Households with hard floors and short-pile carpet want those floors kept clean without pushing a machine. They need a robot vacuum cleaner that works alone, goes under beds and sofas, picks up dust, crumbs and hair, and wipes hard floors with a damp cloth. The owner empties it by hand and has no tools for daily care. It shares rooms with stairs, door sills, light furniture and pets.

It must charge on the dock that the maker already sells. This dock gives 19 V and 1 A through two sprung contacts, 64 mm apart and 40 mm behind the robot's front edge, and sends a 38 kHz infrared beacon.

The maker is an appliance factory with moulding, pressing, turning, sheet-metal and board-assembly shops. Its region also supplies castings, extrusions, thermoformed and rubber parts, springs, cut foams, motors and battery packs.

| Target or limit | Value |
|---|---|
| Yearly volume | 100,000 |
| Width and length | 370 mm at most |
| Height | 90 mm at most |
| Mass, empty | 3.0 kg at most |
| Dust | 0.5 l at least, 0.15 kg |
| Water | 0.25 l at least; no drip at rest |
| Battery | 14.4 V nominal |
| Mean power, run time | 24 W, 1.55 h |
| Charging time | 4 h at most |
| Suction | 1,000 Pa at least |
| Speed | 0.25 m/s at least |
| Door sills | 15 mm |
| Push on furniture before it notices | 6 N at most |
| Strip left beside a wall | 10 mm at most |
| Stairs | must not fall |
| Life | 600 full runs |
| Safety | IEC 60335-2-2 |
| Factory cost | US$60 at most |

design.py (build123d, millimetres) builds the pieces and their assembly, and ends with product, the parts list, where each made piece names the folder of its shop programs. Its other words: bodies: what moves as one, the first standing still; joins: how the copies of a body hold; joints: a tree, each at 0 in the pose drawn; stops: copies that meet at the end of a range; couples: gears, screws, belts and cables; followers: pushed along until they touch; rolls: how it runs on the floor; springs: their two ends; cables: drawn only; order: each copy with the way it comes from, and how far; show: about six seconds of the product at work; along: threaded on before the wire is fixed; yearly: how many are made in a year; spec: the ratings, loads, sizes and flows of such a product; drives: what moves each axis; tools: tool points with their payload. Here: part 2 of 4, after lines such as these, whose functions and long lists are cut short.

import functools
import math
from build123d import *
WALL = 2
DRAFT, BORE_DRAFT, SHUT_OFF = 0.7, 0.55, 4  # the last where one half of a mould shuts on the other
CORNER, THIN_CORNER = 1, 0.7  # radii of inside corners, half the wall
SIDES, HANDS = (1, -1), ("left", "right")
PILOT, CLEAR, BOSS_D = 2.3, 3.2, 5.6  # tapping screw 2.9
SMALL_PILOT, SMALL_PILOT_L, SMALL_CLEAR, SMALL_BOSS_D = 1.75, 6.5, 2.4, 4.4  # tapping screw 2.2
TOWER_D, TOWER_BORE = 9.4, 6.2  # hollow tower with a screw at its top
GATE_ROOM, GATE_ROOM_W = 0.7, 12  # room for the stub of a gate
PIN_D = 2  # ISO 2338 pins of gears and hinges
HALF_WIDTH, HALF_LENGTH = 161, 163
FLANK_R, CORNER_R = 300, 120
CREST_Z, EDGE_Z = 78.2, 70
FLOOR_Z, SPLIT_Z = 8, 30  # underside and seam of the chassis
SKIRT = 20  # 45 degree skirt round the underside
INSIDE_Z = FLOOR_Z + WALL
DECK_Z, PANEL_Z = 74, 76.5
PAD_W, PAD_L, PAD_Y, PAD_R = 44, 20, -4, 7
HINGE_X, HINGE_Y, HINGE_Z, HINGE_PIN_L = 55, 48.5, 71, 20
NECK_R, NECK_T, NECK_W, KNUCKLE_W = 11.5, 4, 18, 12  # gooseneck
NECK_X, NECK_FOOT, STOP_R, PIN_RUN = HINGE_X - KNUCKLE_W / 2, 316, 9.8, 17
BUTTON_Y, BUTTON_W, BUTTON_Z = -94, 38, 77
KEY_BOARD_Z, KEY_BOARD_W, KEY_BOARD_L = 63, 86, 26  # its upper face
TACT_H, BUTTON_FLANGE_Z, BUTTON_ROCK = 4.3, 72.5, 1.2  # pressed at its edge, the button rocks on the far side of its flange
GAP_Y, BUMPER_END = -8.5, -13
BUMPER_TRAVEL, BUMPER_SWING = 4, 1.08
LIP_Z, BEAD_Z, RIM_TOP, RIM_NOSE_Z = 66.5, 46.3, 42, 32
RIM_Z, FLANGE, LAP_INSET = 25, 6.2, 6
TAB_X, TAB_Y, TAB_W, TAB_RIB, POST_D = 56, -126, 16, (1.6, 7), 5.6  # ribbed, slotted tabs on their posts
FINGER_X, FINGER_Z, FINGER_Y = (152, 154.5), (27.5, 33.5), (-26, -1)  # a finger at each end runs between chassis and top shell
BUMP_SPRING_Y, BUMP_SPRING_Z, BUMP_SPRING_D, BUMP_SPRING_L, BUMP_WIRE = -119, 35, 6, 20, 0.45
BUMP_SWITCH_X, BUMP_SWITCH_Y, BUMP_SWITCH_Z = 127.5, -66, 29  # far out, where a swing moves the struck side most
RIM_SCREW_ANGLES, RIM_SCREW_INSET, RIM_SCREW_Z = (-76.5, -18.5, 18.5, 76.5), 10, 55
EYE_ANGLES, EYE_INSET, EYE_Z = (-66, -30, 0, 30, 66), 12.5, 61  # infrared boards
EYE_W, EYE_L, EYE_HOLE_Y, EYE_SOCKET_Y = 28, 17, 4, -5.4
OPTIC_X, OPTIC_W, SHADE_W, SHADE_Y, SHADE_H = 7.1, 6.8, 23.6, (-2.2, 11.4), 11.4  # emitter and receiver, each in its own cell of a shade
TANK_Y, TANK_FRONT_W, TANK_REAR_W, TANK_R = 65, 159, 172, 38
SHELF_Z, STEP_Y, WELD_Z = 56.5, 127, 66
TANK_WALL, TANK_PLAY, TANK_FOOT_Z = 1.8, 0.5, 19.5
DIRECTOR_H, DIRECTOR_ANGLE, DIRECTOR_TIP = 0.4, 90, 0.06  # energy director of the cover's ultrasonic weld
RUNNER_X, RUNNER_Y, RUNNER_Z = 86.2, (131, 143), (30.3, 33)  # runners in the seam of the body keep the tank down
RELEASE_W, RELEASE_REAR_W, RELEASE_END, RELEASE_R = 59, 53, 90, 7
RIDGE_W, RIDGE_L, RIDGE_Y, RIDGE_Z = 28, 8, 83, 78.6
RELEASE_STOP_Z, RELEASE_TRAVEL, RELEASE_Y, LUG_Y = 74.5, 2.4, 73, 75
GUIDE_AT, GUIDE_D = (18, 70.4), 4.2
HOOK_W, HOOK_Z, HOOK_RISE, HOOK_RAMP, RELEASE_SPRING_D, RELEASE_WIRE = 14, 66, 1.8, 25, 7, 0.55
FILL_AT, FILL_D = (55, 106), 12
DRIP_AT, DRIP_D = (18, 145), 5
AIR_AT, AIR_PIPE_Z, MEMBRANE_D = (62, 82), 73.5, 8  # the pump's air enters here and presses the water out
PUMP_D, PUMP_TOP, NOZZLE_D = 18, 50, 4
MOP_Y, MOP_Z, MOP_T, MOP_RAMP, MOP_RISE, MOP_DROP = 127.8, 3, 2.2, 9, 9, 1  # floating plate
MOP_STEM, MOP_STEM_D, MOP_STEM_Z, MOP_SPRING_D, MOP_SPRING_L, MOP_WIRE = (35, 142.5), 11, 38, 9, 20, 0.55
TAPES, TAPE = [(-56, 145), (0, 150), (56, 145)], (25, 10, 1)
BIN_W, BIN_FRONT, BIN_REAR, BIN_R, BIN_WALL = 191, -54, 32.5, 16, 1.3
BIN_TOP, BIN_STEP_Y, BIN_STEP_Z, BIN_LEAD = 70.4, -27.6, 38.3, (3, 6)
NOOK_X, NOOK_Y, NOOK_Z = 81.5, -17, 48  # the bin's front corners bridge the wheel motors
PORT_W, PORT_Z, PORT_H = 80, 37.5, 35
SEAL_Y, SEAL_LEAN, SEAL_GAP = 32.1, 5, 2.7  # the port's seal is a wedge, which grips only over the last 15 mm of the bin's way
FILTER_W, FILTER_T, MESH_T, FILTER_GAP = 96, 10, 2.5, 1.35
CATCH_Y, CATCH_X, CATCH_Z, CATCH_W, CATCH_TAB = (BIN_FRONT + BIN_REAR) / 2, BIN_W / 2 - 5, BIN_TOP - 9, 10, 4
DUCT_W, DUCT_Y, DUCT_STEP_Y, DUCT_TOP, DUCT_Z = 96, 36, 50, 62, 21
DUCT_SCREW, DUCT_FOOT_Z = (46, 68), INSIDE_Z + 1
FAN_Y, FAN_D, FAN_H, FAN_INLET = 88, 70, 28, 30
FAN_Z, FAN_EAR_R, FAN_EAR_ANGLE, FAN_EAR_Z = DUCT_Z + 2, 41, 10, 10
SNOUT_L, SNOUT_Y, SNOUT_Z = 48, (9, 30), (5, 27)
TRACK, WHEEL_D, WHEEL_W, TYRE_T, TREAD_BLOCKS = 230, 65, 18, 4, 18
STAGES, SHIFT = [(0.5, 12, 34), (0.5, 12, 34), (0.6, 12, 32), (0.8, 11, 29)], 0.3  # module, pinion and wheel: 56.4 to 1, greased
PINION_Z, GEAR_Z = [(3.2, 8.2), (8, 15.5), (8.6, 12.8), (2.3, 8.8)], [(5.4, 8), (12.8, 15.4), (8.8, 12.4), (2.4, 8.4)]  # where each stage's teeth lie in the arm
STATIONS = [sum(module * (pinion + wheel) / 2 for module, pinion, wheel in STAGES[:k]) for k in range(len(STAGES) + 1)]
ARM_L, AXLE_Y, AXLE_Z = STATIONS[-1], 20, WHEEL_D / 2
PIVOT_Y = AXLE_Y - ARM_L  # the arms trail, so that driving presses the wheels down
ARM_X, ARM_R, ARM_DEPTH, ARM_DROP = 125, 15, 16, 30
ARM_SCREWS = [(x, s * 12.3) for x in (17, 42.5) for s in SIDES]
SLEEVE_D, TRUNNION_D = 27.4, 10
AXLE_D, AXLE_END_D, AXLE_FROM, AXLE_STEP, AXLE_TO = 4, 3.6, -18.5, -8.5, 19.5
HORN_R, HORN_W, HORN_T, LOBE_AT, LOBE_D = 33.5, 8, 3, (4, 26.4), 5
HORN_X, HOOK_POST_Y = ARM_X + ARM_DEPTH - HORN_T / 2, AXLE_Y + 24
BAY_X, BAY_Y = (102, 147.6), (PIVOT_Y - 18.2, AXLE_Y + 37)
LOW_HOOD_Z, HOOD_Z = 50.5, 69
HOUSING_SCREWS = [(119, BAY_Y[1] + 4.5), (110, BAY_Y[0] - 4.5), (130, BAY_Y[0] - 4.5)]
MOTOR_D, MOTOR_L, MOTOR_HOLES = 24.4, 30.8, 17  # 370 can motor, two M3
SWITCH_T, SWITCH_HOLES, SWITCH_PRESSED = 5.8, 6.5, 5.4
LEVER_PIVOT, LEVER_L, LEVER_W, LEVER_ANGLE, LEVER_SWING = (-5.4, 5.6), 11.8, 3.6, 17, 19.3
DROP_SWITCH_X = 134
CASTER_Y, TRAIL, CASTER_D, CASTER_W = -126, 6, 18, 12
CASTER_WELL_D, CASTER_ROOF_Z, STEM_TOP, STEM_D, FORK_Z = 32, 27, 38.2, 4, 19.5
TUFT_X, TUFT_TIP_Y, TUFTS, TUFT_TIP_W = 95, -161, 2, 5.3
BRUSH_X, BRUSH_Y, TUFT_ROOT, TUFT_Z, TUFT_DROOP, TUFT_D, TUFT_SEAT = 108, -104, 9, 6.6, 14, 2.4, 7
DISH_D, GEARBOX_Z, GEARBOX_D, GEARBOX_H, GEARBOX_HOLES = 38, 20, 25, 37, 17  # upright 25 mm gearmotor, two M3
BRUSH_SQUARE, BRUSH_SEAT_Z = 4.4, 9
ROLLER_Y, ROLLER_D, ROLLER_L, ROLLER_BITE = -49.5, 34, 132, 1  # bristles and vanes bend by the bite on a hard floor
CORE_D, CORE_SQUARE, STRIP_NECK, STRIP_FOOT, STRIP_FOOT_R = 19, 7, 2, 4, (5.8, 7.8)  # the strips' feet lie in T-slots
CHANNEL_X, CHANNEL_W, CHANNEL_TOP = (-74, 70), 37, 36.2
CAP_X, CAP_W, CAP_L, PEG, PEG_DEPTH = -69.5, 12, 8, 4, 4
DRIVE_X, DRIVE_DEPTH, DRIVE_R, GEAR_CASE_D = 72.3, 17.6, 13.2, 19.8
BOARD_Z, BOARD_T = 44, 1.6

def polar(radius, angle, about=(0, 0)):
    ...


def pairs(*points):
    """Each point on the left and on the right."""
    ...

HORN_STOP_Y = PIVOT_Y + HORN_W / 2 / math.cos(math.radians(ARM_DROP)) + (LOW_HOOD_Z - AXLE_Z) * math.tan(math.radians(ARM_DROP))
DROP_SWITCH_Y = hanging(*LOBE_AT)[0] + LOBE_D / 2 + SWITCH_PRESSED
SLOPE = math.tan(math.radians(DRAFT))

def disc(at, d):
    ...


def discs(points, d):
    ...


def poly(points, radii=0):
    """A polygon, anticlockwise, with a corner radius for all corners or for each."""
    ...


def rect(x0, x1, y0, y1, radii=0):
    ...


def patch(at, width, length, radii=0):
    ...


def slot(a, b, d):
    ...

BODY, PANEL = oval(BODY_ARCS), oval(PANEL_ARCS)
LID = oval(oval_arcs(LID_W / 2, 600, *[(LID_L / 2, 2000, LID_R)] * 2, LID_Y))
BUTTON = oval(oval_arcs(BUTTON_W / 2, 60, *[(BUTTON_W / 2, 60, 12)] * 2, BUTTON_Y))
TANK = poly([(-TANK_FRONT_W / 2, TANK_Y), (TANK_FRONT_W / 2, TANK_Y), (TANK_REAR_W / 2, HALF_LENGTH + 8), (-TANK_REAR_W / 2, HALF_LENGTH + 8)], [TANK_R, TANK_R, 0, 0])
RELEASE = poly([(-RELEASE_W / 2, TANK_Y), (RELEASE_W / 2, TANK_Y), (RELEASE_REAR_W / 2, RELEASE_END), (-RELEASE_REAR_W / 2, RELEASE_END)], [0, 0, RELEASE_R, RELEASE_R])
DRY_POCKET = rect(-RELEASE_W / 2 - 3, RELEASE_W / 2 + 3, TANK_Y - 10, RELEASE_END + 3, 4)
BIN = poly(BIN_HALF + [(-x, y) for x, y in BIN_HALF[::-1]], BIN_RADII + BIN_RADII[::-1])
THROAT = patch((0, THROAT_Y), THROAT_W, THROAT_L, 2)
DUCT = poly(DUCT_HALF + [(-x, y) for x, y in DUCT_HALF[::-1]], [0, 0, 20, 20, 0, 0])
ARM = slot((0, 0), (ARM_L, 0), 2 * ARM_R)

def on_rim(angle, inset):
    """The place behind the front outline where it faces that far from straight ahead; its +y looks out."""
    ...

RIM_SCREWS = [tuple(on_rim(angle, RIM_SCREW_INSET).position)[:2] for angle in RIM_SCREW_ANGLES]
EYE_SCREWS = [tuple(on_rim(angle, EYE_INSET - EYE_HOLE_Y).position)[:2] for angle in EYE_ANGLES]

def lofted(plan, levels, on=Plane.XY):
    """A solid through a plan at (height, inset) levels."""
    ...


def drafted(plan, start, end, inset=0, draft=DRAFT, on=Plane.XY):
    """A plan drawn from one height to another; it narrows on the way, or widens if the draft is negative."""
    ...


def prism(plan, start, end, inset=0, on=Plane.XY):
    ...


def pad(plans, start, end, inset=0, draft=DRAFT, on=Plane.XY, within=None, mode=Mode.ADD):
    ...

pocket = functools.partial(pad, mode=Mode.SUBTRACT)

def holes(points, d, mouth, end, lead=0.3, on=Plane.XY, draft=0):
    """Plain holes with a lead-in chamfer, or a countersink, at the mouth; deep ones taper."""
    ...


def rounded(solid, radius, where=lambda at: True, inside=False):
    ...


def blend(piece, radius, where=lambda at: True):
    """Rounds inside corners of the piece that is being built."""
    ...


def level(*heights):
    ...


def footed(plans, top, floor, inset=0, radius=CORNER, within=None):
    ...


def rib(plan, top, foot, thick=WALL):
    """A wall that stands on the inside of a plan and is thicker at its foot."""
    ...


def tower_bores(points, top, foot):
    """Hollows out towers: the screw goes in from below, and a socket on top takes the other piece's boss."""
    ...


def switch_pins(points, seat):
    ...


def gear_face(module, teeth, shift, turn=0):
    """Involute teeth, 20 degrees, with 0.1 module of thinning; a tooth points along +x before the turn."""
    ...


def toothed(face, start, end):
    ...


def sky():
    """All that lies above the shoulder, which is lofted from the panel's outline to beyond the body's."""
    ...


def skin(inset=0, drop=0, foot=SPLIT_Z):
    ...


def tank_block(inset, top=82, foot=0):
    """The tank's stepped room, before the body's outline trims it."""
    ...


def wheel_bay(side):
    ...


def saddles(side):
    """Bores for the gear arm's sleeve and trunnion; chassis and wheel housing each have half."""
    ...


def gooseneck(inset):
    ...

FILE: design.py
def make_lid():
    under, push_pad = DECK_Z + 0.1, patch((0, PAD_Y), PAD_W, PAD_L, PAD_R)
    with BuildPart() as lid:
        add(lofted(LID, [(under, 1.2), (PANEL_Z - 0.8, 0), (PANEL_Z - 0.2, 0), (PANEL_Z, 0.2)]))
        add(rib(lambda inset: push_pad(inset - 0.6), PANEL_Z - 0.9, PANEL_Z + 0.1, 1.2), mode=Mode.SUBTRACT)
        for side in SIDES:
            pad(gooseneck, side * NECK_X, side * (NECK_X + NECK_W), on=Plane.YZ)
            pocket(disc((HINGE_Y, HINGE_Z), 2 * STOP_R), side * (NECK_X + KNUCKLE_W), side * (NECK_X + NECK_W), draft=-DRAFT, on=Plane.YZ)  # what is left beside it meets the cheek
            holes([(HINGE_Y, HINGE_Z)], PIN_D + 0.36, side * (NECK_X + KNUCKLE_W), side * NECK_X, 0.2, Plane.YZ, BORE_DRAFT)
    return lid.part


def make_power_button():
    with BuildPart() as button:
        add(lofted(BUTTON, [(BUTTON_FLANGE_Z, -1.5), (BUTTON_FLANGE_Z + 1.4, -1.4)]))  # flange, 0.1 clear of the panel
        add(lofted(BUTTON, [(BUTTON_FLANGE_Z + 1.4, 0), (BUTTON_Z - 0.8, 0.1), (BUTTON_Z, 1.2)]))
        pocket(BUTTON, BUTTON_FLANGE_Z, BUTTON_Z - 1.7, 1.6)
        add(lofted(disc((0, BUTTON_Y), 4), [(KEY_BOARD_Z + TACT_H, 0.4), (KEY_BOARD_Z + TACT_H + 0.4, 0.1), (BUTTON_Z - 1, -0.02)]))
    return button.part


def make_light_guide():
    with BuildPart() as guide:
        pad(disc((0, 0), 6), DECK_Z - 1, DECK_Z)
        pad(disc((0, 0), 4), DECK_Z, PANEL_Z)
        pad(disc((0, 0), 3.1), DECK_Z - 1, KEY_BOARD_Z + 2)
    return guide.part


# Bumper
def behind_bumper():
    return prism(rect(-200, 200, BUMPER_END, 200), 0, 90)


def make_bumper():
    clip = skin(1, 1.1)
    with BuildPart() as bumper:
        add(lofted(BODY, [(LIP_Z, -0.5), (LIP_Z + 1.2, -1), (82, -0.8)]) - sky())
        pad(BODY, LIP_Z, RIM_TOP - 4, 1.17)  # wall behind the window
        add(skin(3, 2.2), mode=Mode.SUBTRACT)
        add(lofted(PANEL, [(60, -0.5), (PANEL_Z - 0.3, -0.5), (79, -3.6)]), mode=Mode.SUBTRACT)
        add(behind_bumper(), mode=Mode.SUBTRACT)
        for angle in EYE_ANGLES:  # a notch through which each shade reaches the window
            pocket(patch((0, 0), SHADE_W + 0.4, 8), EYE_Z - BOARD_T + 0.1, 30, draft=-DRAFT, on=Plane(on_rim(angle, 2)))
        pad(discs(RIM_SCREWS, BOSS_D), RIM_SCREW_Z, CREST_Z, draft=-DRAFT, within=clip)
        holes(RIM_SCREWS, PILOT + 0.1, RIM_SCREW_Z, EDGE_Z + 2, draft=BORE_DRAFT)
        pad(discs(EYE_SCREWS, SMALL_BOSS_D), EYE_Z, CREST_Z, draft=-DRAFT, within=clip)
        holes(EYE_SCREWS, SMALL_PILOT + 0.05, EYE_Z, EDGE_Z + 1, draft=BORE_DRAFT)
    return bumper.part


def make_sensor_shade():
    """Two black cells that reach from an infrared board to the window, so that the receiver sees only what comes back from outside"""
    rear, front, top, radius = *SHADE_Y, BOARD_T + SHADE_H, CORNER_R - 1.2
    with BuildPart() as shade:
        pad(rect(-SHADE_W / 2, SHADE_W / 2, rear, front + 1), BOARD_T, top, within=drafted(disc((0, front - radius), 2 * radius), BOARD_T, top))
        pocket([rect(s * (OPTIC_X - OPTIC_W / 2), s * (OPTIC_X + OPTIC_W / 2), rear + 1.3, front + 2) for s in SIDES], BOARD_T, top - 1.3)
        blend(shade, THIN_CORNER)
        pocket(rect(-2.4, 2.4, rear + 1.4, front - 1.5, 1), top, BOARD_T + WALL)
        holes([(0, EYE_HOLE_Y)], SMALL_CLEAR, BOARD_T, BOARD_T + WALL, 0)
    return shade.part


def make_sensor_window():
    """Its black dye lets infrared through."""
    with BuildPart() as window:
        add(lofted(BODY, [(RIM_TOP - 3, -0.65), (RIM_TOP + 0.1, -0.7), (RIM_TOP + 1.2, -1.8), (BEAD_Z - 1.2, -1.75), (BEAD_Z, -0.9), (LIP_Z - 0.1, -0.65)]))
        pocket(BODY, RIM_TOP - 3, LIP_Z, 0.8)
        add(behind_bumper(), mode=Mode.SUBTRACT)
    return window.part


def make_bumper_rim():
    flange_top, (rib_t, rib_h) = RIM_Z + WALL, TAB_RIB
    clip = lofted(BODY, [(RIM_Z, 3), (RIM_NOSE_Z, -2.4), (RIM_TOP, -2)])
    with BuildPart() as rim:
        add(lofted(BODY, [(RIM_Z, 2.5), (RIM_NOSE_Z, -4), (RIM_NOSE_Z + 4, -3.2), (RIM_TOP - 0.8, -3), (RIM_TOP, -2.2)]))
        add(lofted(BODY, [(flange_top, 3.3), (RIM_NOSE_Z - 0.7, -0.7), (RIM_TOP, -0.83)]), mode=Mode.SUBTRACT)
        pocket([BODY], RIM_Z, flange_top, FLANGE, 0)
        add(behind_bumper(), mode=Mode.SUBTRACT)
        for angle in RIM_SCREW_ANGLES:  # feet of the towers
            pad(rect(-7, 7, 0, RIM_SCREW_INSET - 4), RIM_Z, flange_top, draft=0, on=Plane(on_rim(angle, RIM_SCREW_INSET)))
        pad(discs(RIM_SCREWS, TOWER_D), RIM_SCREW_Z + 1.5, RIM_Z, draft=-DRAFT)
        tower_bores(RIM_SCREWS, RIM_SCREW_Z, RIM_Z)
        for x, y in pairs((TAB_X, TAB_Y)):  # slotted tabs with their ribs and the springs' seats
            pad(rect(x - TAB_W / 2, x + TAB_W / 2, -HALF_LENGTH, BUMP_SPRING_Y), RIM_Z, flange_top, draft=0, within=clip)
            pad([rect(x + s * (TAB_W / 2 - 0.2), x + s * (TAB_W / 2 - 0.2 - rib_t), -HALF_LENGTH - 4, BUMP_SPRING_Y - 0.2) for s in SIDES], flange_top, flange_top + rib_h, within=clip)
            pad(rect(x - 4, x + 4, BUMP_SPRING_Y - WALL, BUMP_SPRING_Y), flange_top, BUMP_SPRING_Z + 4)
            pocket(slot((x, y - BUMPER_TRAVEL + 0.2), (x, y - 0.2), POST_D + 0.5), RIM_Z, flange_top, draft=0)
        face, tip = BUMP_SWITCH_Y - SWITCH_PRESSED - BUMPER_TRAVEL, BUMP_SWITCH_X + LEVER_PIVOT[0] + LEVER_L
        for side in SIDES:  # pushers of the switches, and fingers whose shoulders stop the ends
            pad(rect(side * (tip - 2.2), side * HALF_WIDTH, face - 6, face + 0.2), RIM_Z, flange_top, draft=0, within=clip)
            pad(rect(side * (tip - 2), side * HALF_WIDTH, face - 1.6, face), BUMP_SWITCH_Z + SWITCH_T, flange_top - 1, draft=-BORE_DRAFT, within=clip)
            blade = [side * x for x in FINGER_X]
            pad(rect(blade[0], side * (HALF_WIDTH - 4), FINGER_Y[0], BUMPER_END), RIM_Z, flange_top, draft=0)
            pad(rect(*blade, FINGER_Y[0], GAP_Y - BUMPER_TRAVEL), RIM_Z, FINGER_Z[1] + 4.5, draft=BORE_DRAFT)
            pad(rect(blade[0] + side * 0.15, blade[1] - side * 0.15, BUMPER_END - 1, FINGER_Y[1]), *FINGER_Z, draft=BORE_DRAFT)
    return rim.part


# Rear tank
def tank_hull(inset):
    skirt_top = FLOOR_Z + SKIRT - 0.7
    return lofted(BODY, [(TANK_FOOT_Z + inset, 0.5 + skirt_top - TANK_FOOT_Z + 0.4 * inset), (skirt_top + 0.4 * inset, 0.5 + inset), (WELD_Z + inset, inset)])


def water_room(inset, start, end, draft=DRAFT):
    """All that the tank's seam encloses, further in by the inset."""
    return (drafted(TANK, start, end, inset, draft) & drafted(BODY, start, end, inset, draft)) - drafted(DRY_POCKET, start, end, -inset, -draft)


def make_tank():
    floor, drips, guides, stems = SHELF_Z + TANK_WALL, pairs(DRIP_AT), pairs(GUIDE_AT), pairs(MOP_STEM)
    sleeve_top, roof = RELEASE_STOP_Z + 0.4 - RELEASE_TRAVEL, MOP_STEM_Z + MOP_SPRING_L
    with BuildPart() as tank:
        add(tank_block(0) & tank_hull(0))
        blend(tank, CORNER, level(SHELF_Z))
        room = (tank_block(TANK_WALL) & tank_hull(TANK_WALL)) - drafted(DRY_POCKET, WELD_Z + 3, floor - 1, -TANK_WALL, -DRAFT)
        add(rounded(room, CORNER, lambda at: at.Z < WELD_Z), mode=Mode.SUBTRACT)
        # dry pocket of the release button, with its guide sleeves and spring seat
        add(rounded(drafted(DRY_POCKET, WELD_Z, floor), CORNER, level(floor)), mode=Mode.SUBTRACT)
        pad(discs(guides, GUIDE_D + 2.7), sleeve_top, floor - 1, draft=-BORE_DRAFT)
        holes(guides, GUIDE_D + 0.25, sleeve_top, SHELF_Z, 0.2, draft=BORE_DRAFT)
        pad(disc((0, RELEASE_Y), 4.4), floor, floor + 3)
        # filling hole, air pipe that ends above the water, and seats of the drip valves
        plug_recess = slot(FILL_AT, polar(8, 0, FILL_AT), FILL_D + 8.4)
        pad(plug_recess, floor + 2.5, floor - 1, -TANK_WALL)
        pocket(plug_recess, SHELF_Z, SHELF_Z + 2.5)
        holes([FILL_AT], FILL_D, SHELF_Z + 2.5, floor + 3)
        pad(disc(AIR_AT, 6.4), floor - 1, AIR_PIPE_Z)
        holes([AIR_AT], MEMBRANE_D + 0.6, SHELF_Z, SHELF_Z + 0.5, 0)
        pocket(disc(AIR_AT, 3.6), SHELF_Z, AIR_PIPE_Z)
        pad(discs(drips, DRIP_D + 3), TANK_FOOT_Z + 1, TANK_FOOT_Z + 2.8)
        holes(drips, DRIP_D, TANK_FOOT_Z, TANK_FOOT_Z + 3)
        # dry tubes that guide the mop plate, with the posts on which it hangs
        pad(discs(stems, MOP_STEM_D + 4.3), TANK_FOOT_Z + 1, roof + TANK_WALL)
        holes(stems, MOP_STEM_D + 0.9, TANK_FOOT_Z, roof, 0.5, draft=BORE_DRAFT)
        pad(discs(stems, BOSS_D), MOP_POST_Z, roof + 1, draft=-BORE_DRAFT)
        holes(stems, PILOT + 0.1, MOP_POST_Z, roof, draft=BORE_DRAFT)
        blend(tank, THIN_CORNER, level(floor, TANK_FOOT_Z + TANK_WALL))
        (near, far), (low, high) = RUNNER_Y, RUNNER_Z
        for side in SIDES:
            pad(poly([(near, low + 0.7), (near + 3, low), (far, low), (far, high), (near + 3, high), (near, high - 0.7)]), side * (RUNNER_X - 3.6), side * RUNNER_X, on=Plane.YZ)
        # an unbroken ridge on the middle of the rim, which melts into the cover and seals the seam
        outer, inner = (water_room((TANK_WALL - s * DIRECTOR_TIP) / 2, WELD_Z + DIRECTOR_H, WELD_Z, -s * DIRECTOR_ANGLE / 2) for s in SIDES)
        add(outer - inner)
    return tank.part


def make_tank_cover():
    with BuildPart() as cover:
        add(drafted(TANK, WELD_Z, 82) & skin(0, 0, WELD_Z))
        add(water_room(TANK_WALL + 0.15, WELD_Z, WELD_Z - 1.5))  # spigot that locates it for welding
        inside = rounded(water_room(TANK_WALL + 1.3, WELD_Z - 2, 82), WALL, lambda at: WELD_Z < at.Z < CREST_Z) - Pos(Z=-2.2) * sky()
        add(rounded(inside, CORNER, lambda at: at.Z > WELD_Z), mode=Mode.SUBTRACT)
        pocket(DRY_POCKET, WELD_Z, RELEASE_STOP_Z)
        pocket(RELEASE, RELEASE_STOP_Z - 1, 80, -0.4, -DRAFT)
    return cover.part


def hook_room():
    return drafted(patch((0, TANK_Y), HOOK_W, 24), HOOK_Z - 3, 82, 0.4, -SHUT_OFF)


def make_tank_button():
    stop, foot, guides = RELEASE_STOP_Z, HOOK_Z - 2, pairs(GUIDE_AT)
    with BuildPart() as button:
        add(drafted(RELEASE, stop - 1.5, 80) - sky())
        ridge = slot((-(RIDGE_W - RIDGE_L) / 2, RIDGE_Y), ((RIDGE_W - RIDGE_L) / 2, RIDGE_Y), RIDGE_L)
        add(lofted(ridge, [(stop + 1.5, 0), (RIDGE_Z - 1.2, 0.1), (RIDGE_Z - 0.4, 0.9), (RIDGE_Z, 2.2)]))
        # stop lugs, guide pins, spring seat and hook
        pad([patch((s * (RELEASE_W / 2 - 0.6), LUG_Y), 4.6, 12) for s in SIDES], stop - 1.5, stop, draft=0)
        pocket(RELEASE, stop - 1.5, stop + 0.5, 1.8)
        pad(discs(guides, GUIDE_D), stop + 1, SHELF_Z + RELEASE_TRAVEL + 0.2, draft=BORE_DRAFT)
        pad(disc((0, RELEASE_Y), 4.4), stop + 1, stop - 2.5)
        catch = TANK_Y - TANK_PLAY - WALL - 0.3
        tip = catch - 0.5 - (HOOK_RISE + 0.6) / math.tan(math.radians(HOOK_RAMP))
        hook = poly([(tip, foot), (TANK_Y + 2.4, foot), (TANK_Y + 2.6, stop + 1), (TANK_Y + 0.2, stop + 1), (TANK_Y, stop - 1.5), (TANK_Y - 0.1, HOOK_Z),
                     (catch, HOOK_Z), (catch, HOOK_Z + HOOK_RISE), (catch - 0.5, HOOK_Z + HOOK_RISE), (tip, HOOK_Z - 0.6)])
        pad(hook, -HOOK_W, HOOK_W, draft=0, on=Plane.YZ, within=hook_room())
    return button.part


def mop_outline(front, start, end, inset=0):
    return prism(rect(-TANK_FRONT_W / 2, TANK_FRONT_W / 2, front, 180), start, end, inset) & prism(BODY, start, end, 2.5 + inset)


def make_mop_plate():
    """It floats on two sprung stems; its ramp begins above the chassis's floor and leads a threshold under the cloth"""
    lip, toe, top, stems = TANK_FOOT_Z - MOP_RISE, MOP_Y + MOP_RAMP, MOP_Z + MOP_T, pairs(MOP_STEM)
    section = poly([(MOP_Y, lip - 0.9), (toe, lip - 0.9 - MOP_RAMP), (toe + 1.2, lip - 0.9 - MOP_RAMP), (toe + 1.3, MOP_Z), (170, MOP_Z), (170, top),
                    (MOP_Y + 1.8 + lip - top, top), (MOP_Y + 1.8, lip), (MOP_Y, lip)])
    with BuildPart() as plate:
        pad(section, -100, 100, draft=0, on=Plane.YZ, within=mop_outline(MOP_Y - 1, 0, 20))
        pad(discs(stems, MOP_STEM_D), MOP_STEM_Z, top - 1, draft=-BORE_DRAFT)
        pocket(discs(stems, 7.6), MOP_STEM_Z - WALL, MOP_Z - 1, draft=-BORE_DRAFT)
        holes(stems, BOSS_D + 0.7, MOP_STEM_Z, MOP_STEM_Z - WALL)
        holes(pairs(DRIP_AT), DRIP_D, top, MOP_Z, 1)
        pocket([patch(at, *TAPE[:2], 1) for at in TAPES], MOP_Z, MOP_Z + TAPE[2], -0.4)
    return plate.part


def make_hook_tape():
    with BuildPart() as tape:
        pad(patch((0, 0), *TAPE[:2], 1), 0, TAPE[2], draft=0)
    return tape.part


def make_membrane():
    with BuildPart() as membrane:
        pad(disc((0, 0), MEMBRANE_D), 0, -0.3, draft=0)
    return membrane.part


def make_mop_cloth():
    with BuildPart() as cloth:
        add(mop_outline(MOP_Y + MOP_RAMP + 1.2, 0, MOP_Z, 0.5))
    return cloth.part


def make_drip_valve():
    """A duckbill that stays shut under the tank's own head of water"""
    with BuildPart() as valve:
        add(lofted(disc((0, 0), DRIP_D + 0.5), [(0, 0), (2.9, 0), (3.2, -0.4), (4.4, 0.6)]))
        pad(disc((0, 0), DRIP_D + 3), 0, -1, draft=0)
        pad(poly([(-0.4, -4), (0.4, -4), (2, -1), (-2, -1)]), -2, 2, draft=0, on=Plane.YZ)
        pocket(disc((0, 0), 2.4), 4.4, -1, draft=0)
    return valve.part


def make_pump():
    with BuildPart() as pump:
        add(lofted(disc((0, 0), PUMP_D), [(INSIDE_Z, 0.5), (INSIDE_Z + 0.5, 0), (PUMP_TOP, 0)]))
        pad(disc((0, 0), NOZZLE_D), PUMP_TOP, PUMP_TOP + 4, draft=0)
        holes([(0, 0)], 2, PUMP_TOP + 4, PUMP_TOP, 0)
    return pump.part


def make_pump_seal():
    """Its collar holds the pump down under the top shell, and its lip presses on the tank round the air inlet"""
    under, lip, bore = SHELF_Z - TANK_PLAY - WALL, SHELF_Z + 0.8, NOZZLE_D / 2 - 0.25
    return turned([(bore, PUMP_TOP), (8, PUMP_TOP), (8, under), (4.6, under), (6.3, lip - 1), (5.5, lip), (5, lip), (3, under), (bore, under)])


def make_fill_plug():
    with BuildPart() as plug:
        pad(disc((0, 0), FILL_D + 6), -2, 0, draft=0)
        pad(slot((0, 0), (11, 0), 8), -2, -0.8, draft=0)  # pull tab
        add(lofted(disc((0, 0), FILL_D + 0.6), [(0, 0), (1.9, 0), (2.4, -0.4), (4.4, 0.8)]))  # the bead sits behind the tank's wall
        pocket(disc((0, 0), FILL_D - 4), 4.4, 0)
    return plug.part


# Bin and air path
def bin_solid(inset):
    """The steps over the roller and the wheel motors end below in a lead-in."""
    (lead, high), foot = BIN_LEAD, INSIDE_Z + 0.5 * inset
    steps = [(rect(-120, 120, -90, BIN_STEP_Y), BIN_STEP_Z + inset), *((rect(s * NOOK_X, s * 120, -90, NOOK_Y), NOOK_Z + inset) for s in SIDES)]
    rooms = [lofted(plan, [(top, -inset), (foot + high, -inset - (top - foot - high) * SLOPE), (foot - high, -inset - 2 * lead)]) for plan, top in steps]
    return drafted(BIN, BIN_TOP, INSIDE_Z + inset, inset) - rooms


PORT = patch((0, PORT_Z), PORT_W, PORT_H, 3)
BIN_BACK = Plane((0, BIN_REAR - BIN_TOP * SLOPE, 0), (1, 0, 0), (0, -1, SLOPE))  # outside of the rear wall; its normal points into the bin
SEAL_FACE = Plane((0, SEAL_Y, 0), (1, 0, 0), (0, -1, math.tan(math.radians(SEAL_LEAN))))
DUCT_FACE = SEAL_FACE.offset(-SEAL_GAP)
CATCH_EYE = rect(CATCH_Y - CATCH_W / 2, CATCH_Y + CATCH_W / 2, CATCH_Z, CATCH_Z + 4)
FILTERS_FRONT = BIN_REAR - BIN_WALL - FILTER_GAP - FILTER_T - MESH_T


def make_bin():
    outer, under_rim = THIN_CORNER + BIN_WALL, lambda at: at.Z < BIN_TOP - 1
    with BuildPart() as tub:
        add(rounded(rounded(bin_solid(0), THIN_CORNER, inside=True), outer, under_rim))
        add(rounded(rounded(bin_solid(BIN_WALL), outer, inside=True), THIN_CORNER, under_rim), mode=Mode.SUBTRACT)
        footed(THROAT, BIN_STEP_Z + 6, BIN_STEP_Z + BIN_WALL, -1.2, THIN_CORNER, bin_solid(0.5))  # chimney that keeps the dust in
        pocket(THROAT, BIN_STEP_Z + 6, BIN_STEP_Z, draft=-DRAFT)
        root, crest = 0.9 - BIN_REAR, -DUCT_STEP_Y
        bead = drafted(PORT, root, crest, -4, on=Plane.XZ) - drafted(PORT, root, crest, -2.4, -DRAFT, Plane.XZ)
        add(bead & prism(PORT, 0, 20, -10, SEAL_FACE))  # only this narrow wedge presses the port's gasket
        rail = FILTERS_FRONT
        barb = [(CATCH_X - 0.6, CATCH_Z + 0.15), (CATCH_X + 0.8, CATCH_Z + 0.15), (CATCH_X + 0.8, CATCH_Z + 0.9), (CATCH_X - 0.6, CATCH_Z + 4.9)]
        for side in SIDES:  # rails of the filters, and barbs outside the wall, which stays airtight
            pad(rect(side * (FILTER_W / 2 + 0.6), side * (FILTER_W / 2 + 1.8), rail - 2, BIN_REAR - 1), BIN_TOP - 14, INSIDE_Z + 1, draft=-BORE_DRAFT, within=bin_solid(0.5))
            pad(rect(side * (FILTER_W / 2 - 3), side * (FILTER_W / 2 + 1), rail - 2.4, rail - 1.2), BIN_TOP - 14, INSIDE_Z + 1, draft=-BORE_DRAFT)
            pad(poly([(side * x, z) for x, z in barb][::side]), 0.5 - CATCH_Y - CATCH_W / 2, CATCH_W / 2 - CATCH_Y - 0.5, draft=0, on=Plane.XZ)
        pocket(PORT, -1, BIN_WALL + 0.5, draft=0, on=BIN_BACK)
    return tub.part


def make_bin_cover():
    wells = [patch((0, CATCH_Y + s * 13), 44, 16, 5) for s in SIDES]  # the bar between these finger wells is the handle
    wedge = [(-1.95, 0), (-1.85, -5.5), (-0.8, -5.5), (-0.1, -2.5), (-0.05, 0)]  # presses the filters onto their gasket
    with BuildPart() as cover:
        pad(BIN, BIN_TOP, BIN_TOP + BIN_WALL, draft=0)
        pad(wells, BIN_TOP, BIN_TOP - 12, -BIN_WALL, 1)
        pocket(wells, BIN_TOP + BIN_WALL, BIN_TOP - 12 + BIN_WALL, draft=1)
        blend(cover, THIN_CORNER)
        lip = drafted(BIN, BIN_TOP, BIN_TOP - 7, BIN_WALL + 0.15) - rounded(drafted(BIN, BIN_TOP, BIN_TOP - 7, BIN_WALL + 1.5, -DRAFT), THIN_CORNER, level(BIN_TOP))
        add(lip - prism(patch((0, BIN_REAR), FILTER_W + 2, 12), 0, BIN_TOP + 1))
        pad(poly([(FILTERS_FRONT + y, BIN_TOP + z) for y, z in wedge]), -FILTER_W / 2, FILTER_W / 2, draft=0, on=Plane.YZ)
        blend(cover, THIN_CORNER, lambda at: level(BIN_TOP)(at) and abs(at.X) < 1 and CATCH_Y < at.Y < FILTERS_FRONT - 1)
        for side in SIDES:  # stirrups that snap over the bin's barbs, with flared tabs under which a fingertip goes
            stirrup = functools.partial(rect, y0=CATCH_Y - CATCH_W / 2 - 3, y1=CATCH_Y + CATCH_W / 2 + 3)
            pad(stirrup(side * (CATCH_X - 1), side * (CATCH_X + 1.55)), BIN_TOP, BIN_TOP + BIN_WALL, draft=0)
            pad(stirrup(side * (CATCH_X + 0.1), side * (CATCH_X + 1.55)), BIN_TOP, CATCH_Z - 3, draft=BORE_DRAFT)
            tab = [(0.25, -2), (0.25, -3.3), (0.6 + CATCH_TAB, -7.8), (1.5 + CATCH_TAB, -6.9), (1.4, -2.6), (1.4, -2)]
            pad(poly([(side * (CATCH_X + x), CATCH_Z + z) for x, z in tab][::side]), -CATCH_Y - CATCH_W / 2 - 2.8, CATCH_W / 2 + 2.8 - CATCH_Y, draft=0, on=Plane.XZ)
            pocket(CATCH_EYE, side * CATCH_X, side * (CATCH_X + 2), draft=0, on=Plane.YZ)
    return cover.part


def filter_frame(thick):
    outline = rect(-FILTER_W / 2, FILTER_W / 2, INSIDE_Z + BIN_WALL + 0.2, BIN_TOP - 0.3)
    pad(outline, 0, thick, draft=0)
    pocket(outline, 0, thick, 4, 0)


def make_filter_gasket():
    with BuildPart() as gasket:
        filter_frame(2)
    return gasket.part


def make_hepa_filter():
    pleats, pitch = 15, 6
    with BuildPart() as cassette:
        filter_frame(FILTER_T)
        folds = [(-pleats * pitch / 2 + k * pitch / 2, -1 - (FILTER_T - 3) * (k % 2)) for k in range(2 * pleats + 1)]
        pad(poly([*((x, z - 1) for x, z in folds), *folds[::-1]]), INSIDE_Z + 4, BIN_TOP - 3, draft=0, on=Plane((0, 0, 0), (1, 0, 0), (0, 1, 0)))
    return cassette.part


def make_mesh_filter():
    with BuildPart() as mesh:
        filter_frame(MESH_T)
        pad([rect(x - 1, x + 1, INSIDE_Z + 4, BIN_TOP - 3) for x in (-22, 0, 22)], 0, MESH_T, draft=0)
        pad([rect(-FILTER_W / 2 + 2, FILTER_W / 2 - 2, z - 0.4, z + 0.4) for z in range(19, 65, 3)], 1, 1.5, draft=0)  # gauze
    return mesh.part


def make_throat_gasket():
    with BuildPart() as gasket:
        pad(THROAT, 0, 3, -2.8, 0)
        pocket(THROAT, 0, 3, draft=0)
    return gasket.part


def make_port_gasket():
    with BuildPart() as gasket:
        pad(PORT, 0, 4, -6, 0)
        pocket(PORT, 0, 4, draft=0)
    return gasket.part

def make_duct_gasket():
    with BuildPart() as gasket:
        pad(DUCT, 0, 1.5, -0.3, 0)
        pocket(DUCT, 0, 1.5, WALL + 0.1, 0)
    return gasket.part


def duct_solid(inset):
    step, face = drafted(rect(-80, 80, DUCT_STEP_Y, 150), DUCT_Z - inset, 70, -inset, -DRAFT), prism(rect(-80, 80, 0, 90), -inset, 20, on=DUCT_FACE)
    return drafted(DUCT, DUCT_FOOT_Z, DUCT_TOP - inset, inset) - step - face


def make_duct():
    with BuildPart() as duct:
        add(duct_solid(0))
        blend(duct, CORNER, level(DUCT_Z))
        pad([slot((x, y), (x * 0.7, y), 8) for x, y in pairs(DUCT_SCREW)], DUCT_Z - WALL, DUCT_Z, draft=0)
        add(rounded(duct_solid(WALL), CORNER, lambda at: at.Z > DUCT_FOOT_Z + 1), mode=Mode.SUBTRACT)
        holes([(0, FAN_Y)], FAN_INLET + 3.3, DUCT_Z, DUCT_Z - WALL, 0.5)
        holes(pairs(DUCT_SCREW), CLEAR, DUCT_Z, DUCT_Z - WALL, 0)
        pocket(PORT, -SEAL_Y, 5 - DUCT_STEP_Y, draft=0, on=Plane.XZ)
    return duct.part


def make_fan_jacket():
    with BuildPart() as jacket:
        pad(disc((0, 0), FAN_D + 3), -2, SNOUT_Z[0] - 0.5, draft=0)
        pad(disc((0, 0), FAN_INLET + 3), -2, -4, draft=0)
        holes([(0, 0)], FAN_D - 0.6, SNOUT_Z[0] - 0.5, 0)
        pad(disc((0, 0), FAN_INLET + 10), 0, 0.4, draft=30)  # sealing bead that the fan squeezes
        holes([(0, 0)], FAN_INLET, 1, -4, 0)
    return jacket.part


def make_sound_pad():
    """It lines the baffle's wall where the fan's jet strikes."""
    with BuildPart() as foam:
        pad(rect(-14, 14, -38, -1, 2), 0, 8, draft=0)
    return foam.part


def make_fan():
    snout = rect(-SNOUT_L, 0, *SNOUT_Y)
    ears = [polar(s * FAN_EAR_R, FAN_EAR_ANGLE) for s in SIDES]
    with BuildPart() as fan:
        pad(disc((0, 0), FAN_D), 0, FAN_H, draft=0)
        pad(snout, *SNOUT_Z, draft=0)
        pad(slot(*ears, 8), FAN_EAR_Z, FAN_EAR_Z + WALL, draft=0)
        pocket(disc((0, 0), FAN_D), 1.5, FAN_H - 1.5, 1.5, 0)
        pocket(rect(-SNOUT_L - 2, 0, *SNOUT_Y), SNOUT_Z[0] + 1.5, SNOUT_Z[1] - 1.5, 1.5, 0)
        holes([(0, 0)], FAN_INLET, 0, 2, 0)
        pad(disc((0, 0), 24), 17, FAN_H - 1, draft=0)  # stator and ball bearings
        holes([(0, 0)], 3.05, 17, FAN_H - 3, 0)
        holes(ears, CLEAR, FAN_EAR_Z, FAN_EAR_Z + WALL, 0)
    return fan.part


def make_impeller():
    with BuildPart() as impeller:
        pad(disc((0, 0), 58), 14, 15.5, draft=0)
        pad(disc((0, 0), 3), 15, FAN_H - 3.2, draft=0)
        pad([slot(polar(15, k * 40), polar(28, k * 40 - 35), 1.2) for k in range(9)], 3, 14, draft=0)
    return impeller.part


# Wheel modules. A gear arm's x runs from the motor to the axle, and its z outboard.
GEAR_PINS, PIN_FEET, PIN_TOP = [(x, 0) for x in STATIONS[1:-1]], (1, 1, -3), ARM_DEPTH + 1
GEAR_SPANS = [(min(wheel[0], pinion[0]), max(wheel[1], pinion[1])) for wheel, pinion in zip(GEAR_Z, PINION_Z[1:])]
AXLE_AT = (ARM_L, 0)
BUSH_SEAT, BUSH_FLANGE = 7.91, 1  # flanged sintered bush 4 x 8 x 5; wheel and output gear keep it in its seat


def gear_arm(side):
    horn = rect(-HORN_W / 2, HORN_W / 2, ARM_R - 1.5, HORN_R + 4, [0, 0, 2, 2])
    step, tip = BAY_X[0] + WALL + 0.4 - ARM_X, BAY_X[0] - 0.5 - ARM_X
    with BuildPart() as arm:
        pad(ARM, ARM_DEPTH, 0)
        add(rounded(drafted(ARM, ARM_DEPTH, WALL, 2.2), CORNER, level(WALL)), mode=Mode.SUBTRACT)
        pad([horn, disc(LOBE_AT, LOBE_D)], ARM_DEPTH, ARM_DEPTH - HORN_T, draft=0)  # the lobe presses the drop switch
        holes([(0, HORN_R)], 2.5, ARM_DEPTH, 0, 0)
        # the sleeve round the motor is the inboard pivot
        pad(disc((0, 0), 2 * ARM_R - 0.8), 0, step)
        add(lofted(disc((0, 0), SLEEVE_D), [(step, 0), (tip + 0.3, 0.03), (tip, 0.3)]))
        pocket(disc((0, 0), MOTOR_D + 0.2), 0, tip, draft=-BORE_DRAFT)
        holes([(0, 0)], 6.5, 0, WALL)
        holes([(0, s * MOTOR_HOLES / 2) for s in SIDES], CLEAR, 0, WALL, 0)
        for at, foot, (low, _) in zip(GEAR_PINS, PIN_FEET, GEAR_SPANS):
            pad(disc(at, 4.6), low - 0.15, WALL - 1, draft=-DRAFT)
            if foot < 1:
                pad(disc(at, 5), 0, foot - 1.2)
            holes([at], PIN_D + 0.05, low - 0.15, foot, 0.2)
        mouth = AXLE_STEP + 0.5 + BUSH_FLANGE
        pad(disc(AXLE_AT, 11.6), 0, mouth)
        holes([AXLE_AT], BUSH_SEAT, mouth, mouth + 4.2)
        holes([AXLE_AT], AXLE_D + 0.8, WALL, AXLE_STEP, 0)
        pad(discs(ARM_SCREWS, SMALL_BOSS_D), ARM_DEPTH, WALL - 1, draft=-DRAFT, within=drafted(ARM, ARM_DEPTH, 0, 1))
        holes(ARM_SCREWS, SMALL_PILOT, ARM_DEPTH, ARM_DEPTH - SMALL_PILOT_L)
        if side < 0:
            mirror(about=Plane.XZ, mode=Mode.REPLACE)
    return arm.part


def make_left_gear_arm():
    return gear_arm(1)


def make_right_gear_arm():
    return gear_arm(-1)


def make_arm_cover():
    top, shoulder = ARM_DEPTH + WALL, BAY_X[1] - WALL - 0.3 - ARM_X
    with BuildPart() as cover:
        pad(ARM, ARM_DEPTH, top, draft=0)
        pad(disc((0, 0), TRUNNION_D + 3), top, shoulder)
        add(lofted(disc((0, 0), TRUNNION_D), [(shoulder, 0), (shoulder + 2.4, 0.03), (shoulder + 2.7, 0.3)]))
        pocket(disc((0, 0), TRUNNION_D - 3.4), ARM_DEPTH, shoulder + 1)
        for at, (_, high) in zip(GEAR_PINS, GEAR_SPANS):
            pad(disc(at, 4.6), high + 0.15, ARM_DEPTH + 1, draft=-DRAFT)
            holes([at], PIN_D + 0.05, high + 0.15, PIN_TOP + 0.1, 0.3)
        # the bush's boss has a lead-in, to pass the lower edge of the bay as the wheel rises
        add(lofted(disc(AXLE_AT, 11.6), [(top, 0), (ARM_DEPTH + 3.2, 0.02), (ARM_DEPTH + 4, 0.8)]))
        holes([AXLE_AT], BUSH_SEAT, ARM_DEPTH, ARM_DEPTH + 4)
        holes(ARM_SCREWS, SMALL_CLEAR, top, ARM_DEPTH, 0)
    return cover.part


def pinion_teeth(stage):
    module, teeth, _ = STAGES[stage]
    toothed(gear_face(module, teeth, SHIFT), *PINION_Z[stage])


def wheel_teeth(stage):
    module, _, teeth = STAGES[stage]
    toothed(gear_face(module, teeth, -SHIFT, 180 + 180 / teeth), *GEAR_Z[stage])


def make_motor_pinion():
    with BuildPart() as pinion:
        pinion_teeth(0)
        holes([(0, 0)], 1.92, *PINION_Z[0], 0.2)
    return pinion.part


def compound_gear(stage):
    with BuildPart() as gear:
        wheel_teeth(stage)
        pinion_teeth(stage + 1)
        holes([(0, 0)], PIN_D + 0.12, *GEAR_SPANS[stage], 0.2)
    return gear.part


def make_first_gear():
    return compound_gear(0)


def make_second_gear():
    return compound_gear(1)


def make_third_gear():
    with BuildPart() as gear:
        add(compound_gear(2))
        add(rib(disc((0, 0), 14), GEAR_Z[2][1] - 1.2, GEAR_Z[2][1], 4.4), mode=Mode.SUBTRACT)
    return gear.part


def make_output_gear():
    (low, high), hub_end = GEAR_Z[-1], ARM_DEPTH - BUSH_FLANGE - 0.3 - GATE_ROOM  # the gate stays clear of the bush: the wheel takes the thrust that way
    with BuildPart() as gear:
        wheel_teeth(len(STAGES) - 1)
        add([rib(disc((0, 0), 16.6), (low + high) / 2 + s * 1.2, face, 4.3) for s, face in zip(SIDES, (high, low))], mode=Mode.SUBTRACT)
        pad(disc((0, 0), 7.6), high, hub_end)
        pad(disc((0, 0), 7.6), low, WALL + 0.2)
        holes([(0, 0)], AXLE_D - 0.08, hub_end, WALL, 0.2)
    return gear.part


def make_axle_bush():
    with BuildPart() as bush:
        pad(disc((0, 0), 8), 0, 4, draft=0)
        pad(disc((0, 0), 10), 0, -BUSH_FLANGE, draft=0)
        holes([(0, 0)], AXLE_D + 0.04, -BUSH_FLANGE, 4, 0)
    return bush.part


AXLE_PROFILE = [(0, AXLE_FROM), (AXLE_END_D / 2 - 0.3, AXLE_FROM), (AXLE_END_D / 2, AXLE_FROM + 0.4), (AXLE_END_D / 2, AXLE_STEP), (AXLE_D / 2, AXLE_STEP + 0.4),
                (AXLE_D / 2, AXLE_TO - 0.3), (AXLE_D / 2 - 0.3, AXLE_TO), (0, AXLE_TO)]
STEM_PROFILE = [(0, FORK_Z + 0.3), (STEM_D / 2 - 0.3, FORK_Z + 0.3), (STEM_D / 2, FORK_Z + 0.7), (STEM_D / 2, STEM_TOP),
                (3.5, STEM_TOP), (3.5, STEM_TOP + 1.1), (3.1, STEM_TOP + 1.5), (0, STEM_TOP + 1.5)]


def turned(profile):
    with BuildPart() as piece:
        with BuildSketch(Plane.XZ):
            Polygon(*profile, align=None)
        revolve(axis=Axis.Z)
    return piece.part


def make_axle():
    return turned(AXLE_PROFILE)


def make_wheel():
    rim, hub_end = WHEEL_D - 2 * TYRE_T, AXLE_STEP + 0.2 + ARM_X - TRACK / 2
    with BuildPart() as wheel:
        add(lofted(disc((0, 0), rim), [(-WHEEL_W / 2, 0.3), (0, 0), (WHEEL_W / 2, 0.3)]))
        pocket(disc((0, 0), rim - 2 * WALL), WHEEL_W / 2, -WHEEL_W / 2 + WALL)
        pad(disc((0, 0), 8), hub_end, -WHEEL_W / 2 + 1, draft=-DRAFT)
        blend(wheel, CORNER, level(WALL - WHEEL_W / 2))
        pad([slot(polar(3.6, k * 60), polar(rim / 2 - 1.6, k * 60), 1.2) for k in range(6)], 0, -WHEEL_W / 2 + 1, draft=-DRAFT)
        add([lofted(disc(polar(rim / 2 - 0.5, 30 + k * 60), 2.2), [(-4, 0.7), (0, 0), (4, 0.7)]) for k in range(6)])  # lugs that bite into the tyre
        holes([(0, 0)], AXLE_END_D - 0.04, hub_end, -WHEEL_W / 2)
    return wheel.part


def make_tyre():
    with BuildPart() as tyre:
        Cylinder(WHEEL_D / 2, WHEEL_W)
        chamfer(tyre.edges().filter_by(GeomType.CIRCLE), 0.8)
        add(lofted(disc((0, 0), WHEEL_D - 2 * TYRE_T - 1.1), [(-WHEEL_W / 2, 0.3), (0, 0), (WHEEL_W / 2, 0.3)]), mode=Mode.SUBTRACT)
        for side in SIDES:  # two staggered rows of tread grooves
            with BuildSketch(Plane.XY.offset(side * 0.5)):
                with PolarLocations(WHEEL_D / 2, TREAD_BLOCKS, side * 90 / TREAD_BLOCKS):
                    Rectangle(3.4, 4)
            extrude(amount=side * WHEEL_W, mode=Mode.SUBTRACT)
    return tyre.part


def nose_window(side):
    """The room under the nose of the spring's post; it widens downward on three sides."""
    behind = drafted(rect(-200, 200, HOOK_POST_Y + 4.8, 200), SPRING_Z + 1, LOW_HOOD_Z - WALL, 0, -DRAFT)
    return drafted(rect(side * (HORN_X - 1.7), side * (HORN_X + 1.7), HOOK_POST_Y + 4, HOOK_POST_Y + 7.1), SPRING_Z + 1, LOW_HOOD_Z - WALL, 0, -SHUT_OFF) & behind


def wheel_housing(side):
    hood = rect(BAY_X[0], ARM_X + 2.6, 2 * AXLE_Y - BAY_Y[1], BAY_Y[1], 6)
    arch = rect(2 * AXLE_Y - BAY_Y[1] - 1, BAY_Y[1] + 1, 0, HOOD_Z, [0, 0, 20, 20])
    with BuildPart() as housing:
        pad(wheel_bay(1), AXLE_Z, LOW_HOOD_Z)
        pad(hood, AXLE_Z, HOOD_Z + 1, within=prism(arch, 90, 160, on=Plane.YZ))
        blend(housing, CORNER, level(LOW_HOOD_Z))
        pad([slot((x, y), (x, y - math.copysign(3, y)), 8) for x, y in HOUSING_SCREWS], AXLE_Z, AXLE_Z + WALL, draft=0)
        pad(rect(BIN_W / 2 + 3.4, BAY_X[0] + 1, NOOK_Y, BIN_REAR - 8), AXLE_Z, AXLE_Z + WALL, draft=0)  # lid of the wire channel
        for room in (drafted(wheel_bay(1), AXLE_Z, LOW_HOOD_Z - WALL, WALL), drafted(hood, AXLE_Z, HOOD_Z, WALL) & prism(arch, 90, 160, WALL, Plane.YZ)):
            add(rounded(room, CORNER, lambda at: at.Z > AXLE_Z + 1), mode=Mode.SUBTRACT)
        saddles(1)
        holes(HOUSING_SCREWS, CLEAR, AXLE_Z + WALL, AXLE_Z, 0)
        # the arm rests on this rib under load, and its horn meets the slot's end when the wheel hangs
        pad(rect(ARM_X + 2, BAY_X[1] - 1.6, AXLE_Y - 1.2, AXLE_Y + 1.2), AXLE_Z + ARM_R, LOW_HOOD_Z - 1, draft=0)
        pocket(rect(HORN_X - 2.2, HORN_X + 2.2, PIVOT_Y - HORN_W / 2 - 0.6, HORN_STOP_Y), LOW_HOOD_Z - WALL, LOW_HOOD_Z, draft=0)
        # the spring's hook lies under the nose of this post
        pad(rect(HORN_X - 1.6, HORN_X + 1.6, HOOK_POST_Y + 0.1, HOOK_POST_Y + 5), SPRING_Z + 3, LOW_HOOD_Z - 1, draft=-DRAFT)
        pad(rect(HORN_X - 1.6, HORN_X + 1.6, HOOK_POST_Y + 4, HOOK_POST_Y + 7), SPRING_Z + 1, SPRING_Z + 3, draft=0)
        pad(rect(HORN_X - 1.7, HORN_X + 1.7, HOOK_POST_Y + 4, HOOK_POST_Y + 5), SPRING_Z + 1, LOW_HOOD_Z - 1, draft=-SHUT_OFF)
        add(nose_window(1), mode=Mode.SUBTRACT)
        pad(poly([(AXLE_Y - 2, LOW_HOOD_Z - 1), (HOOK_POST_Y + 1, LOW_HOOD_Z - 1), (HOOK_POST_Y + 1, SPRING_Z - 4.5), (HOOK_POST_Y - 4, SPRING_Z - 5)]),
            HORN_X - 2, HORN_X + 2, draft=0, on=Plane.YZ, within=drafted(rect(HORN_X - 1, HORN_X + 1, AXLE_Y - 3, HOOK_POST_Y + 2), LOW_HOOD_Z - 1, SPRING_Z))  # gusset
        brace = slot((HORN_X, HOOK_POST_Y + 2.5), (ARM_X + 1.6, HOOK_POST_Y - 14), 1.5)  # to the hood
        footed(brace, SPRING_Z - 5, LOW_HOOD_Z, 0, THIN_CORNER, prism(rect(ARM_X + 1, BAY_X[1], *BAY_Y), AXLE_Z, HOOD_Z))
        blend(housing, CORNER, lambda at: level(AXLE_Z + WALL)(at) and at.X < BAY_X[0] + 1)
        switch_pins([(DROP_SWITCH_X + s * SWITCH_HOLES / 2, DROP_SWITCH_Y) for s in SIDES], LOW_HOOD_Z)
        if side < 0:
            mirror(about=Plane.YZ, mode=Mode.REPLACE)
    return housing.part


def make_left_wheel_housing():
    return wheel_housing(1)


def make_right_wheel_housing():
    return wheel_housing(-1)


def can_motor(d, length, boss, spacing, thread, shaft):
    with BuildPart() as motor:
        add(lofted(disc((0, 0), d), [(0, 0.6), (-0.6, 0), (3 - length, 0)]))
        pad(disc((0, 0), d - 1), 3 - length, -length, draft=0)
        pad(disc((0, 0), boss), 0, 1.7, draft=0)
        pad([patch((s * d / 3, 0), 0.5, 2.4) for s in SIDES], -length, -length - 4, draft=0)  # terminals
        holes([(0, s * spacing / 2) for s in SIDES], thread, 0, -3.5, 0)
        holes([(0, 0)], d - 7.5 - thread, -5, 5 - length, 0)
        holes([(0, 0)], shaft + 0.04, 2, -length, 0)
    return motor.part


def armature(d, length, shaft, front, rear):
    with BuildPart() as rotor:
        add(lofted(disc((0, 0), shaft), [(front, 0.2), (front - 0.2, 0), (-length - rear, 0)]))
        pad(disc((0, 0), d), -5.2, 5.2 - length, draft=0)
    return rotor.part


def make_wheel_motor():
    return can_motor(MOTOR_D, MOTOR_L, 6.4, MOTOR_HOLES, 3, 2)


def make_wheel_armature():
    return armature(13, MOTOR_L, 2, 8, 8)


def make_encoder_board():
    """Hall board as sold for the 370 motor, soldered on its terminals."""
    with BuildPart() as board:
        pad(disc((0, 0), 23), 0, -1.2, draft=0)
        holes([(0, 0)], 5, 0, -2, 0)
        pocket([patch((s * MOTOR_D / 3, 0), 0.55, 2.45) for s in SIDES], 0, -2, draft=0)
        pad(patch((0, 8), 4, 1.6), -1.2, -6, draft=0)  # Hall sensor
        pad(patch((0, -8.6), 11, 3.4), -1.2, -6, draft=0)  # keyed socket
    return board.part


def ring(bore, d, length):
    with BuildPart() as piece:
        pad(disc((0, 0), d), 0, length, draft=0)
        holes([(0, 0)], bore, 0, length, 0)
    return piece.part


# Caster
def make_caster_fork():
    cheek = poly([(-5, FORK_Z + 1), (TRAIL - 2.5, CASTER_D / 2 - 3.5), (TRAIL + 3.5, CASTER_D / 2 - 3.5), (11, FORK_Z + 1)], [0, 3, 3, 0])
    with BuildPart() as fork:
        pad(disc((0, 0), CASTER_WELL_D - 3), FORK_Z, FORK_Z + 2.5, draft=0)
        pad(disc((0, 0), 8), FORK_Z + 2.5, CASTER_ROOF_Z - 0.8)
        for side in SIDES:
            pad(cheek, 0, side * 10, draft=0, on=Plane.YZ, within=drafted(rect(side * (CASTER_W / 2 + 0.2), side * 9.1, -20, 20), FORK_Z + 1, 0))
            holes([(TRAIL, CASTER_D / 2)], PIN_D - 0.06, side * 9.02, 0, 0.2, Plane.YZ)
        holes([(0, 0)], STEM_D - 0.08, CASTER_ROOF_Z - 0.8, FORK_Z)
    return fork.part


def make_caster_roller():
    half = CASTER_W / 2
    with BuildPart() as roller:
        with BuildSketch(Plane.XZ):
            with BuildLine():
                ThreePointArc((CASTER_D / 2 - 1.3, -half), (CASTER_D / 2, 0), (CASTER_D / 2 - 1.3, half))
                Polyline((CASTER_D / 2 - 1.3, half), (0, half), (0, -half), (CASTER_D / 2 - 1.3, -half))
            make_face()
        revolve(axis=Axis.Z)
        add([rib(disc((0, 0), CASTER_D - 5.2), side, side * half, 3.7) for side in SIDES], mode=Mode.SUBTRACT)
        holes([(0, 0)], PIN_D + 0.15, half, -half, 0.2)
    return roller.part


def make_caster_stem():
    return turned(STEM_PROFILE)


# Side brushes; a tuft points along +x before the turn
def tuft_places(side):
    return [Rot(Z=k * 360 / TUFTS) * Pos(TUFT_ROOT, side * (TUFT_X - BRUSH_X), TUFT_Z) * Rot(Y=TUFT_DROOP) for k in range(TUFTS)]


def brush_hub(side, drilled):
    foot, top, offset = TUFT_Z - 2.1, TUFT_Z + 3.8, side * (TUFT_X - BRUSH_X)
    with BuildPart() as hub:
        pad(disc((0, 0), 2 * abs(offset) + 5), top - 1.5, top, draft=0)
        pad(disc((0, 0), 9.6), top, GEARBOX_Z - WALL - 2.1)
        pad(disc((0, 0), 9.6), top - 1.5, foot)
        for k in range(TUFTS):
            pad(rect(-1, TUFT_ROOT, offset - 2.1, offset + 2.1), top, foot, on=Plane(Rot(Z=k * 360 / TUFTS)))
        add(lofted(patch((0, 0), BRUSH_SQUARE, BRUSH_SQUARE), [(BRUSH_SEAT_Z, -0.1), (GEARBOX_Z - 4.6, -0.17), (GEARBOX_Z - 4.1, -0.6)]), mode=Mode.SUBTRACT)
        pocket(disc((0, 0), 5.8), foot, BRUSH_SEAT_Z - WALL)
        holes([(0, 0)], 2.7, BRUSH_SEAT_Z, foot, 0)
        for place in tuft_places(side) if drilled else ():
            holes([(0, 0)], TUFT_D, 1, -TUFT_SEAT, 0, Plane(place * Rot(Y=90)))
    return hub.part


def make_left_brush_hub(drilled=True):
    return brush_hub(1, drilled)


def make_right_brush_hub(drilled=True):
    return brush_hub(-1, drilled)


def make_tuft():
    """As it lies bent on the floor; free, it is straight and its tip hangs 6 lower."""
    length, strands = BRUSH_Y - TUFT_ROOT - TUFT_TIP_Y, 4
    step, bend = TUFT_TIP_W / strands, length / math.sin(math.radians(TUFT_DROOP))
    bow = prism(disc((0, bend), 2 * bend + 1.4), -5, 5, on=Plane.XZ) - prism(disc((0, bend), 2 * bend - 1.4), -6, 6, on=Plane.XZ)
    with BuildPart() as tuft:
        pad(poly([(1, -1.4), (length, -TUFT_TIP_W / 2), (length, TUFT_TIP_W / 2), (1, 1.4)]), -2, 10, draft=0, within=bow)
        pad(disc((0, 0), TUFT_D - 0.06), 1 - TUFT_SEAT, 2, draft=0, on=Plane.YZ)
        splits = [(k - strands / 2) * step for k in range(1, strands)]  # single bristles
        pocket([poly([(8, y * 0.62), (length + 1, y - 0.2), (length + 1, y + 0.2)]) for y in splits], -2, 10, draft=0)
    return tuft.part


def make_brush_gearmotor():
    with BuildPart() as unit:
        add(lofted(disc((0, 0), GEARBOX_D), [(0, 0), (19, 0), (19.1, 0.3), (GEARBOX_H - 0.6, 0.3), (GEARBOX_H, 0.9)]))
        pad(disc((0, 0), 10), 0, -WALL, draft=0)
        pad([patch((0, s * GEARBOX_D / 3), 2.4, 0.5) for s in SIDES], GEARBOX_H, GEARBOX_H + 3, draft=0)  # terminals
        holes(pairs((GEARBOX_HOLES / 2, 0)), 3, 0, 4, 0)
        holes([(0, 0)], 6.5, -WALL, 8, 0)
        holes([(0, 0)], 12, 2, 5, 0)
    return unit.part


def make_brush_shaft():
    with BuildPart() as shaft:
        pad(disc((0, 0), 6.4), 7.8, -4, draft=0)
        pad(disc((0, 0), 11), 2.1, 4.9, draft=0)
        pad(patch((0, 0), BRUSH_SQUARE, BRUSH_SQUARE), -4, BRUSH_SEAT_Z - GEARBOX_Z, draft=0)
        holes([(0, 0)], 2.5, BRUSH_SEAT_Z - GEARBOX_Z, -5, 0)
    return shaft.part


# Roller; its pieces lie about z, which points to the drive
STRIP_TURNS = (0, 90, 180, 270)


def tee(neck, tip, play=0):
    """A strip's section from its foot outward along +x, or with play its slot's."""
    (inner, outer), foot, neck = STRIP_FOOT_R, STRIP_FOOT / 2 + play, neck / 2 + play
    half = [(inner - play, foot), (outer + play, foot), (outer + play, neck), (tip, neck)]
    return [(x, -y) for x, y in half] + half[::-1]


def make_roller_tube():
    """An extruded core with four T-slots and a square bore."""
    with BuildPart() as core:
        pad(disc((0, 0), CORE_D), 0, ROLLER_L, draft=0)
        pocket(patch((0, 0), CORE_SQUARE, CORE_SQUARE), 0, ROLLER_L, draft=0)
        for turn in STRIP_TURNS:
            pocket(poly(tee(STRIP_NECK, CORE_D, 0.1)), 0, ROLLER_L, draft=0, on=Plane(Rot(Z=turn)))
    return core.part


def roller_strip(tip_w):
    """It slides into its slot from the end, and the roller's end flanges shut it in."""
    root, tip = CORE_D / 2 + 0.3, ROLLER_D / 2
    with BuildPart() as strip:
        pad(poly(tee(STRIP_NECK, root)), 0, ROLLER_L - 0.4, draft=0)
        pad(poly([(root, -STRIP_NECK / 2), (tip, -tip_w / 2), (tip, tip_w / 2), (root, STRIP_NECK / 2)]), 0, ROLLER_L - 0.4, draft=0)
    return strip.part


def roller_end():
    pad(disc((0, 0), CORE_D + 1.6), 0, 1.6, draft=0)  # flange that keeps the strips in and hair out of the bearings
    add(lofted(patch((0, 0), CORE_SQUARE, CORE_SQUARE), [(0, 0.02), (-7.5, 0.1), (-8, 0.5)]))


def make_roller_drive_end():
    neck, tip = CHANNEL_X[1] - 0.5 - ROLLER_L / 2, DRIVE_X + PEG_DEPTH - ROLLER_L / 2
    with BuildPart() as end:
        roller_end()
        pad(disc((0, 0), 7), 1.6, neck)
        add(lofted(patch((0, 0), PEG, PEG), [(neck, -0.04), (tip - 0.6, 0.03), (tip, 0.6)]))
        pocket(disc((0, 0), 3.4), -8, neck - 1.5)
    return end.part


def make_roller_idle_end():
    with BuildPart() as end:
        roller_end()
        pad(disc((0, 0), 6), 1.6, -CAP_X - 0.2 - ROLLER_L / 2)
        holes([(0, 0)], 2.97, -CAP_X - 0.2 - ROLLER_L / 2, -5)
        pocket(disc((0, 0), 3.6), -8, -6.2)
    return end.part
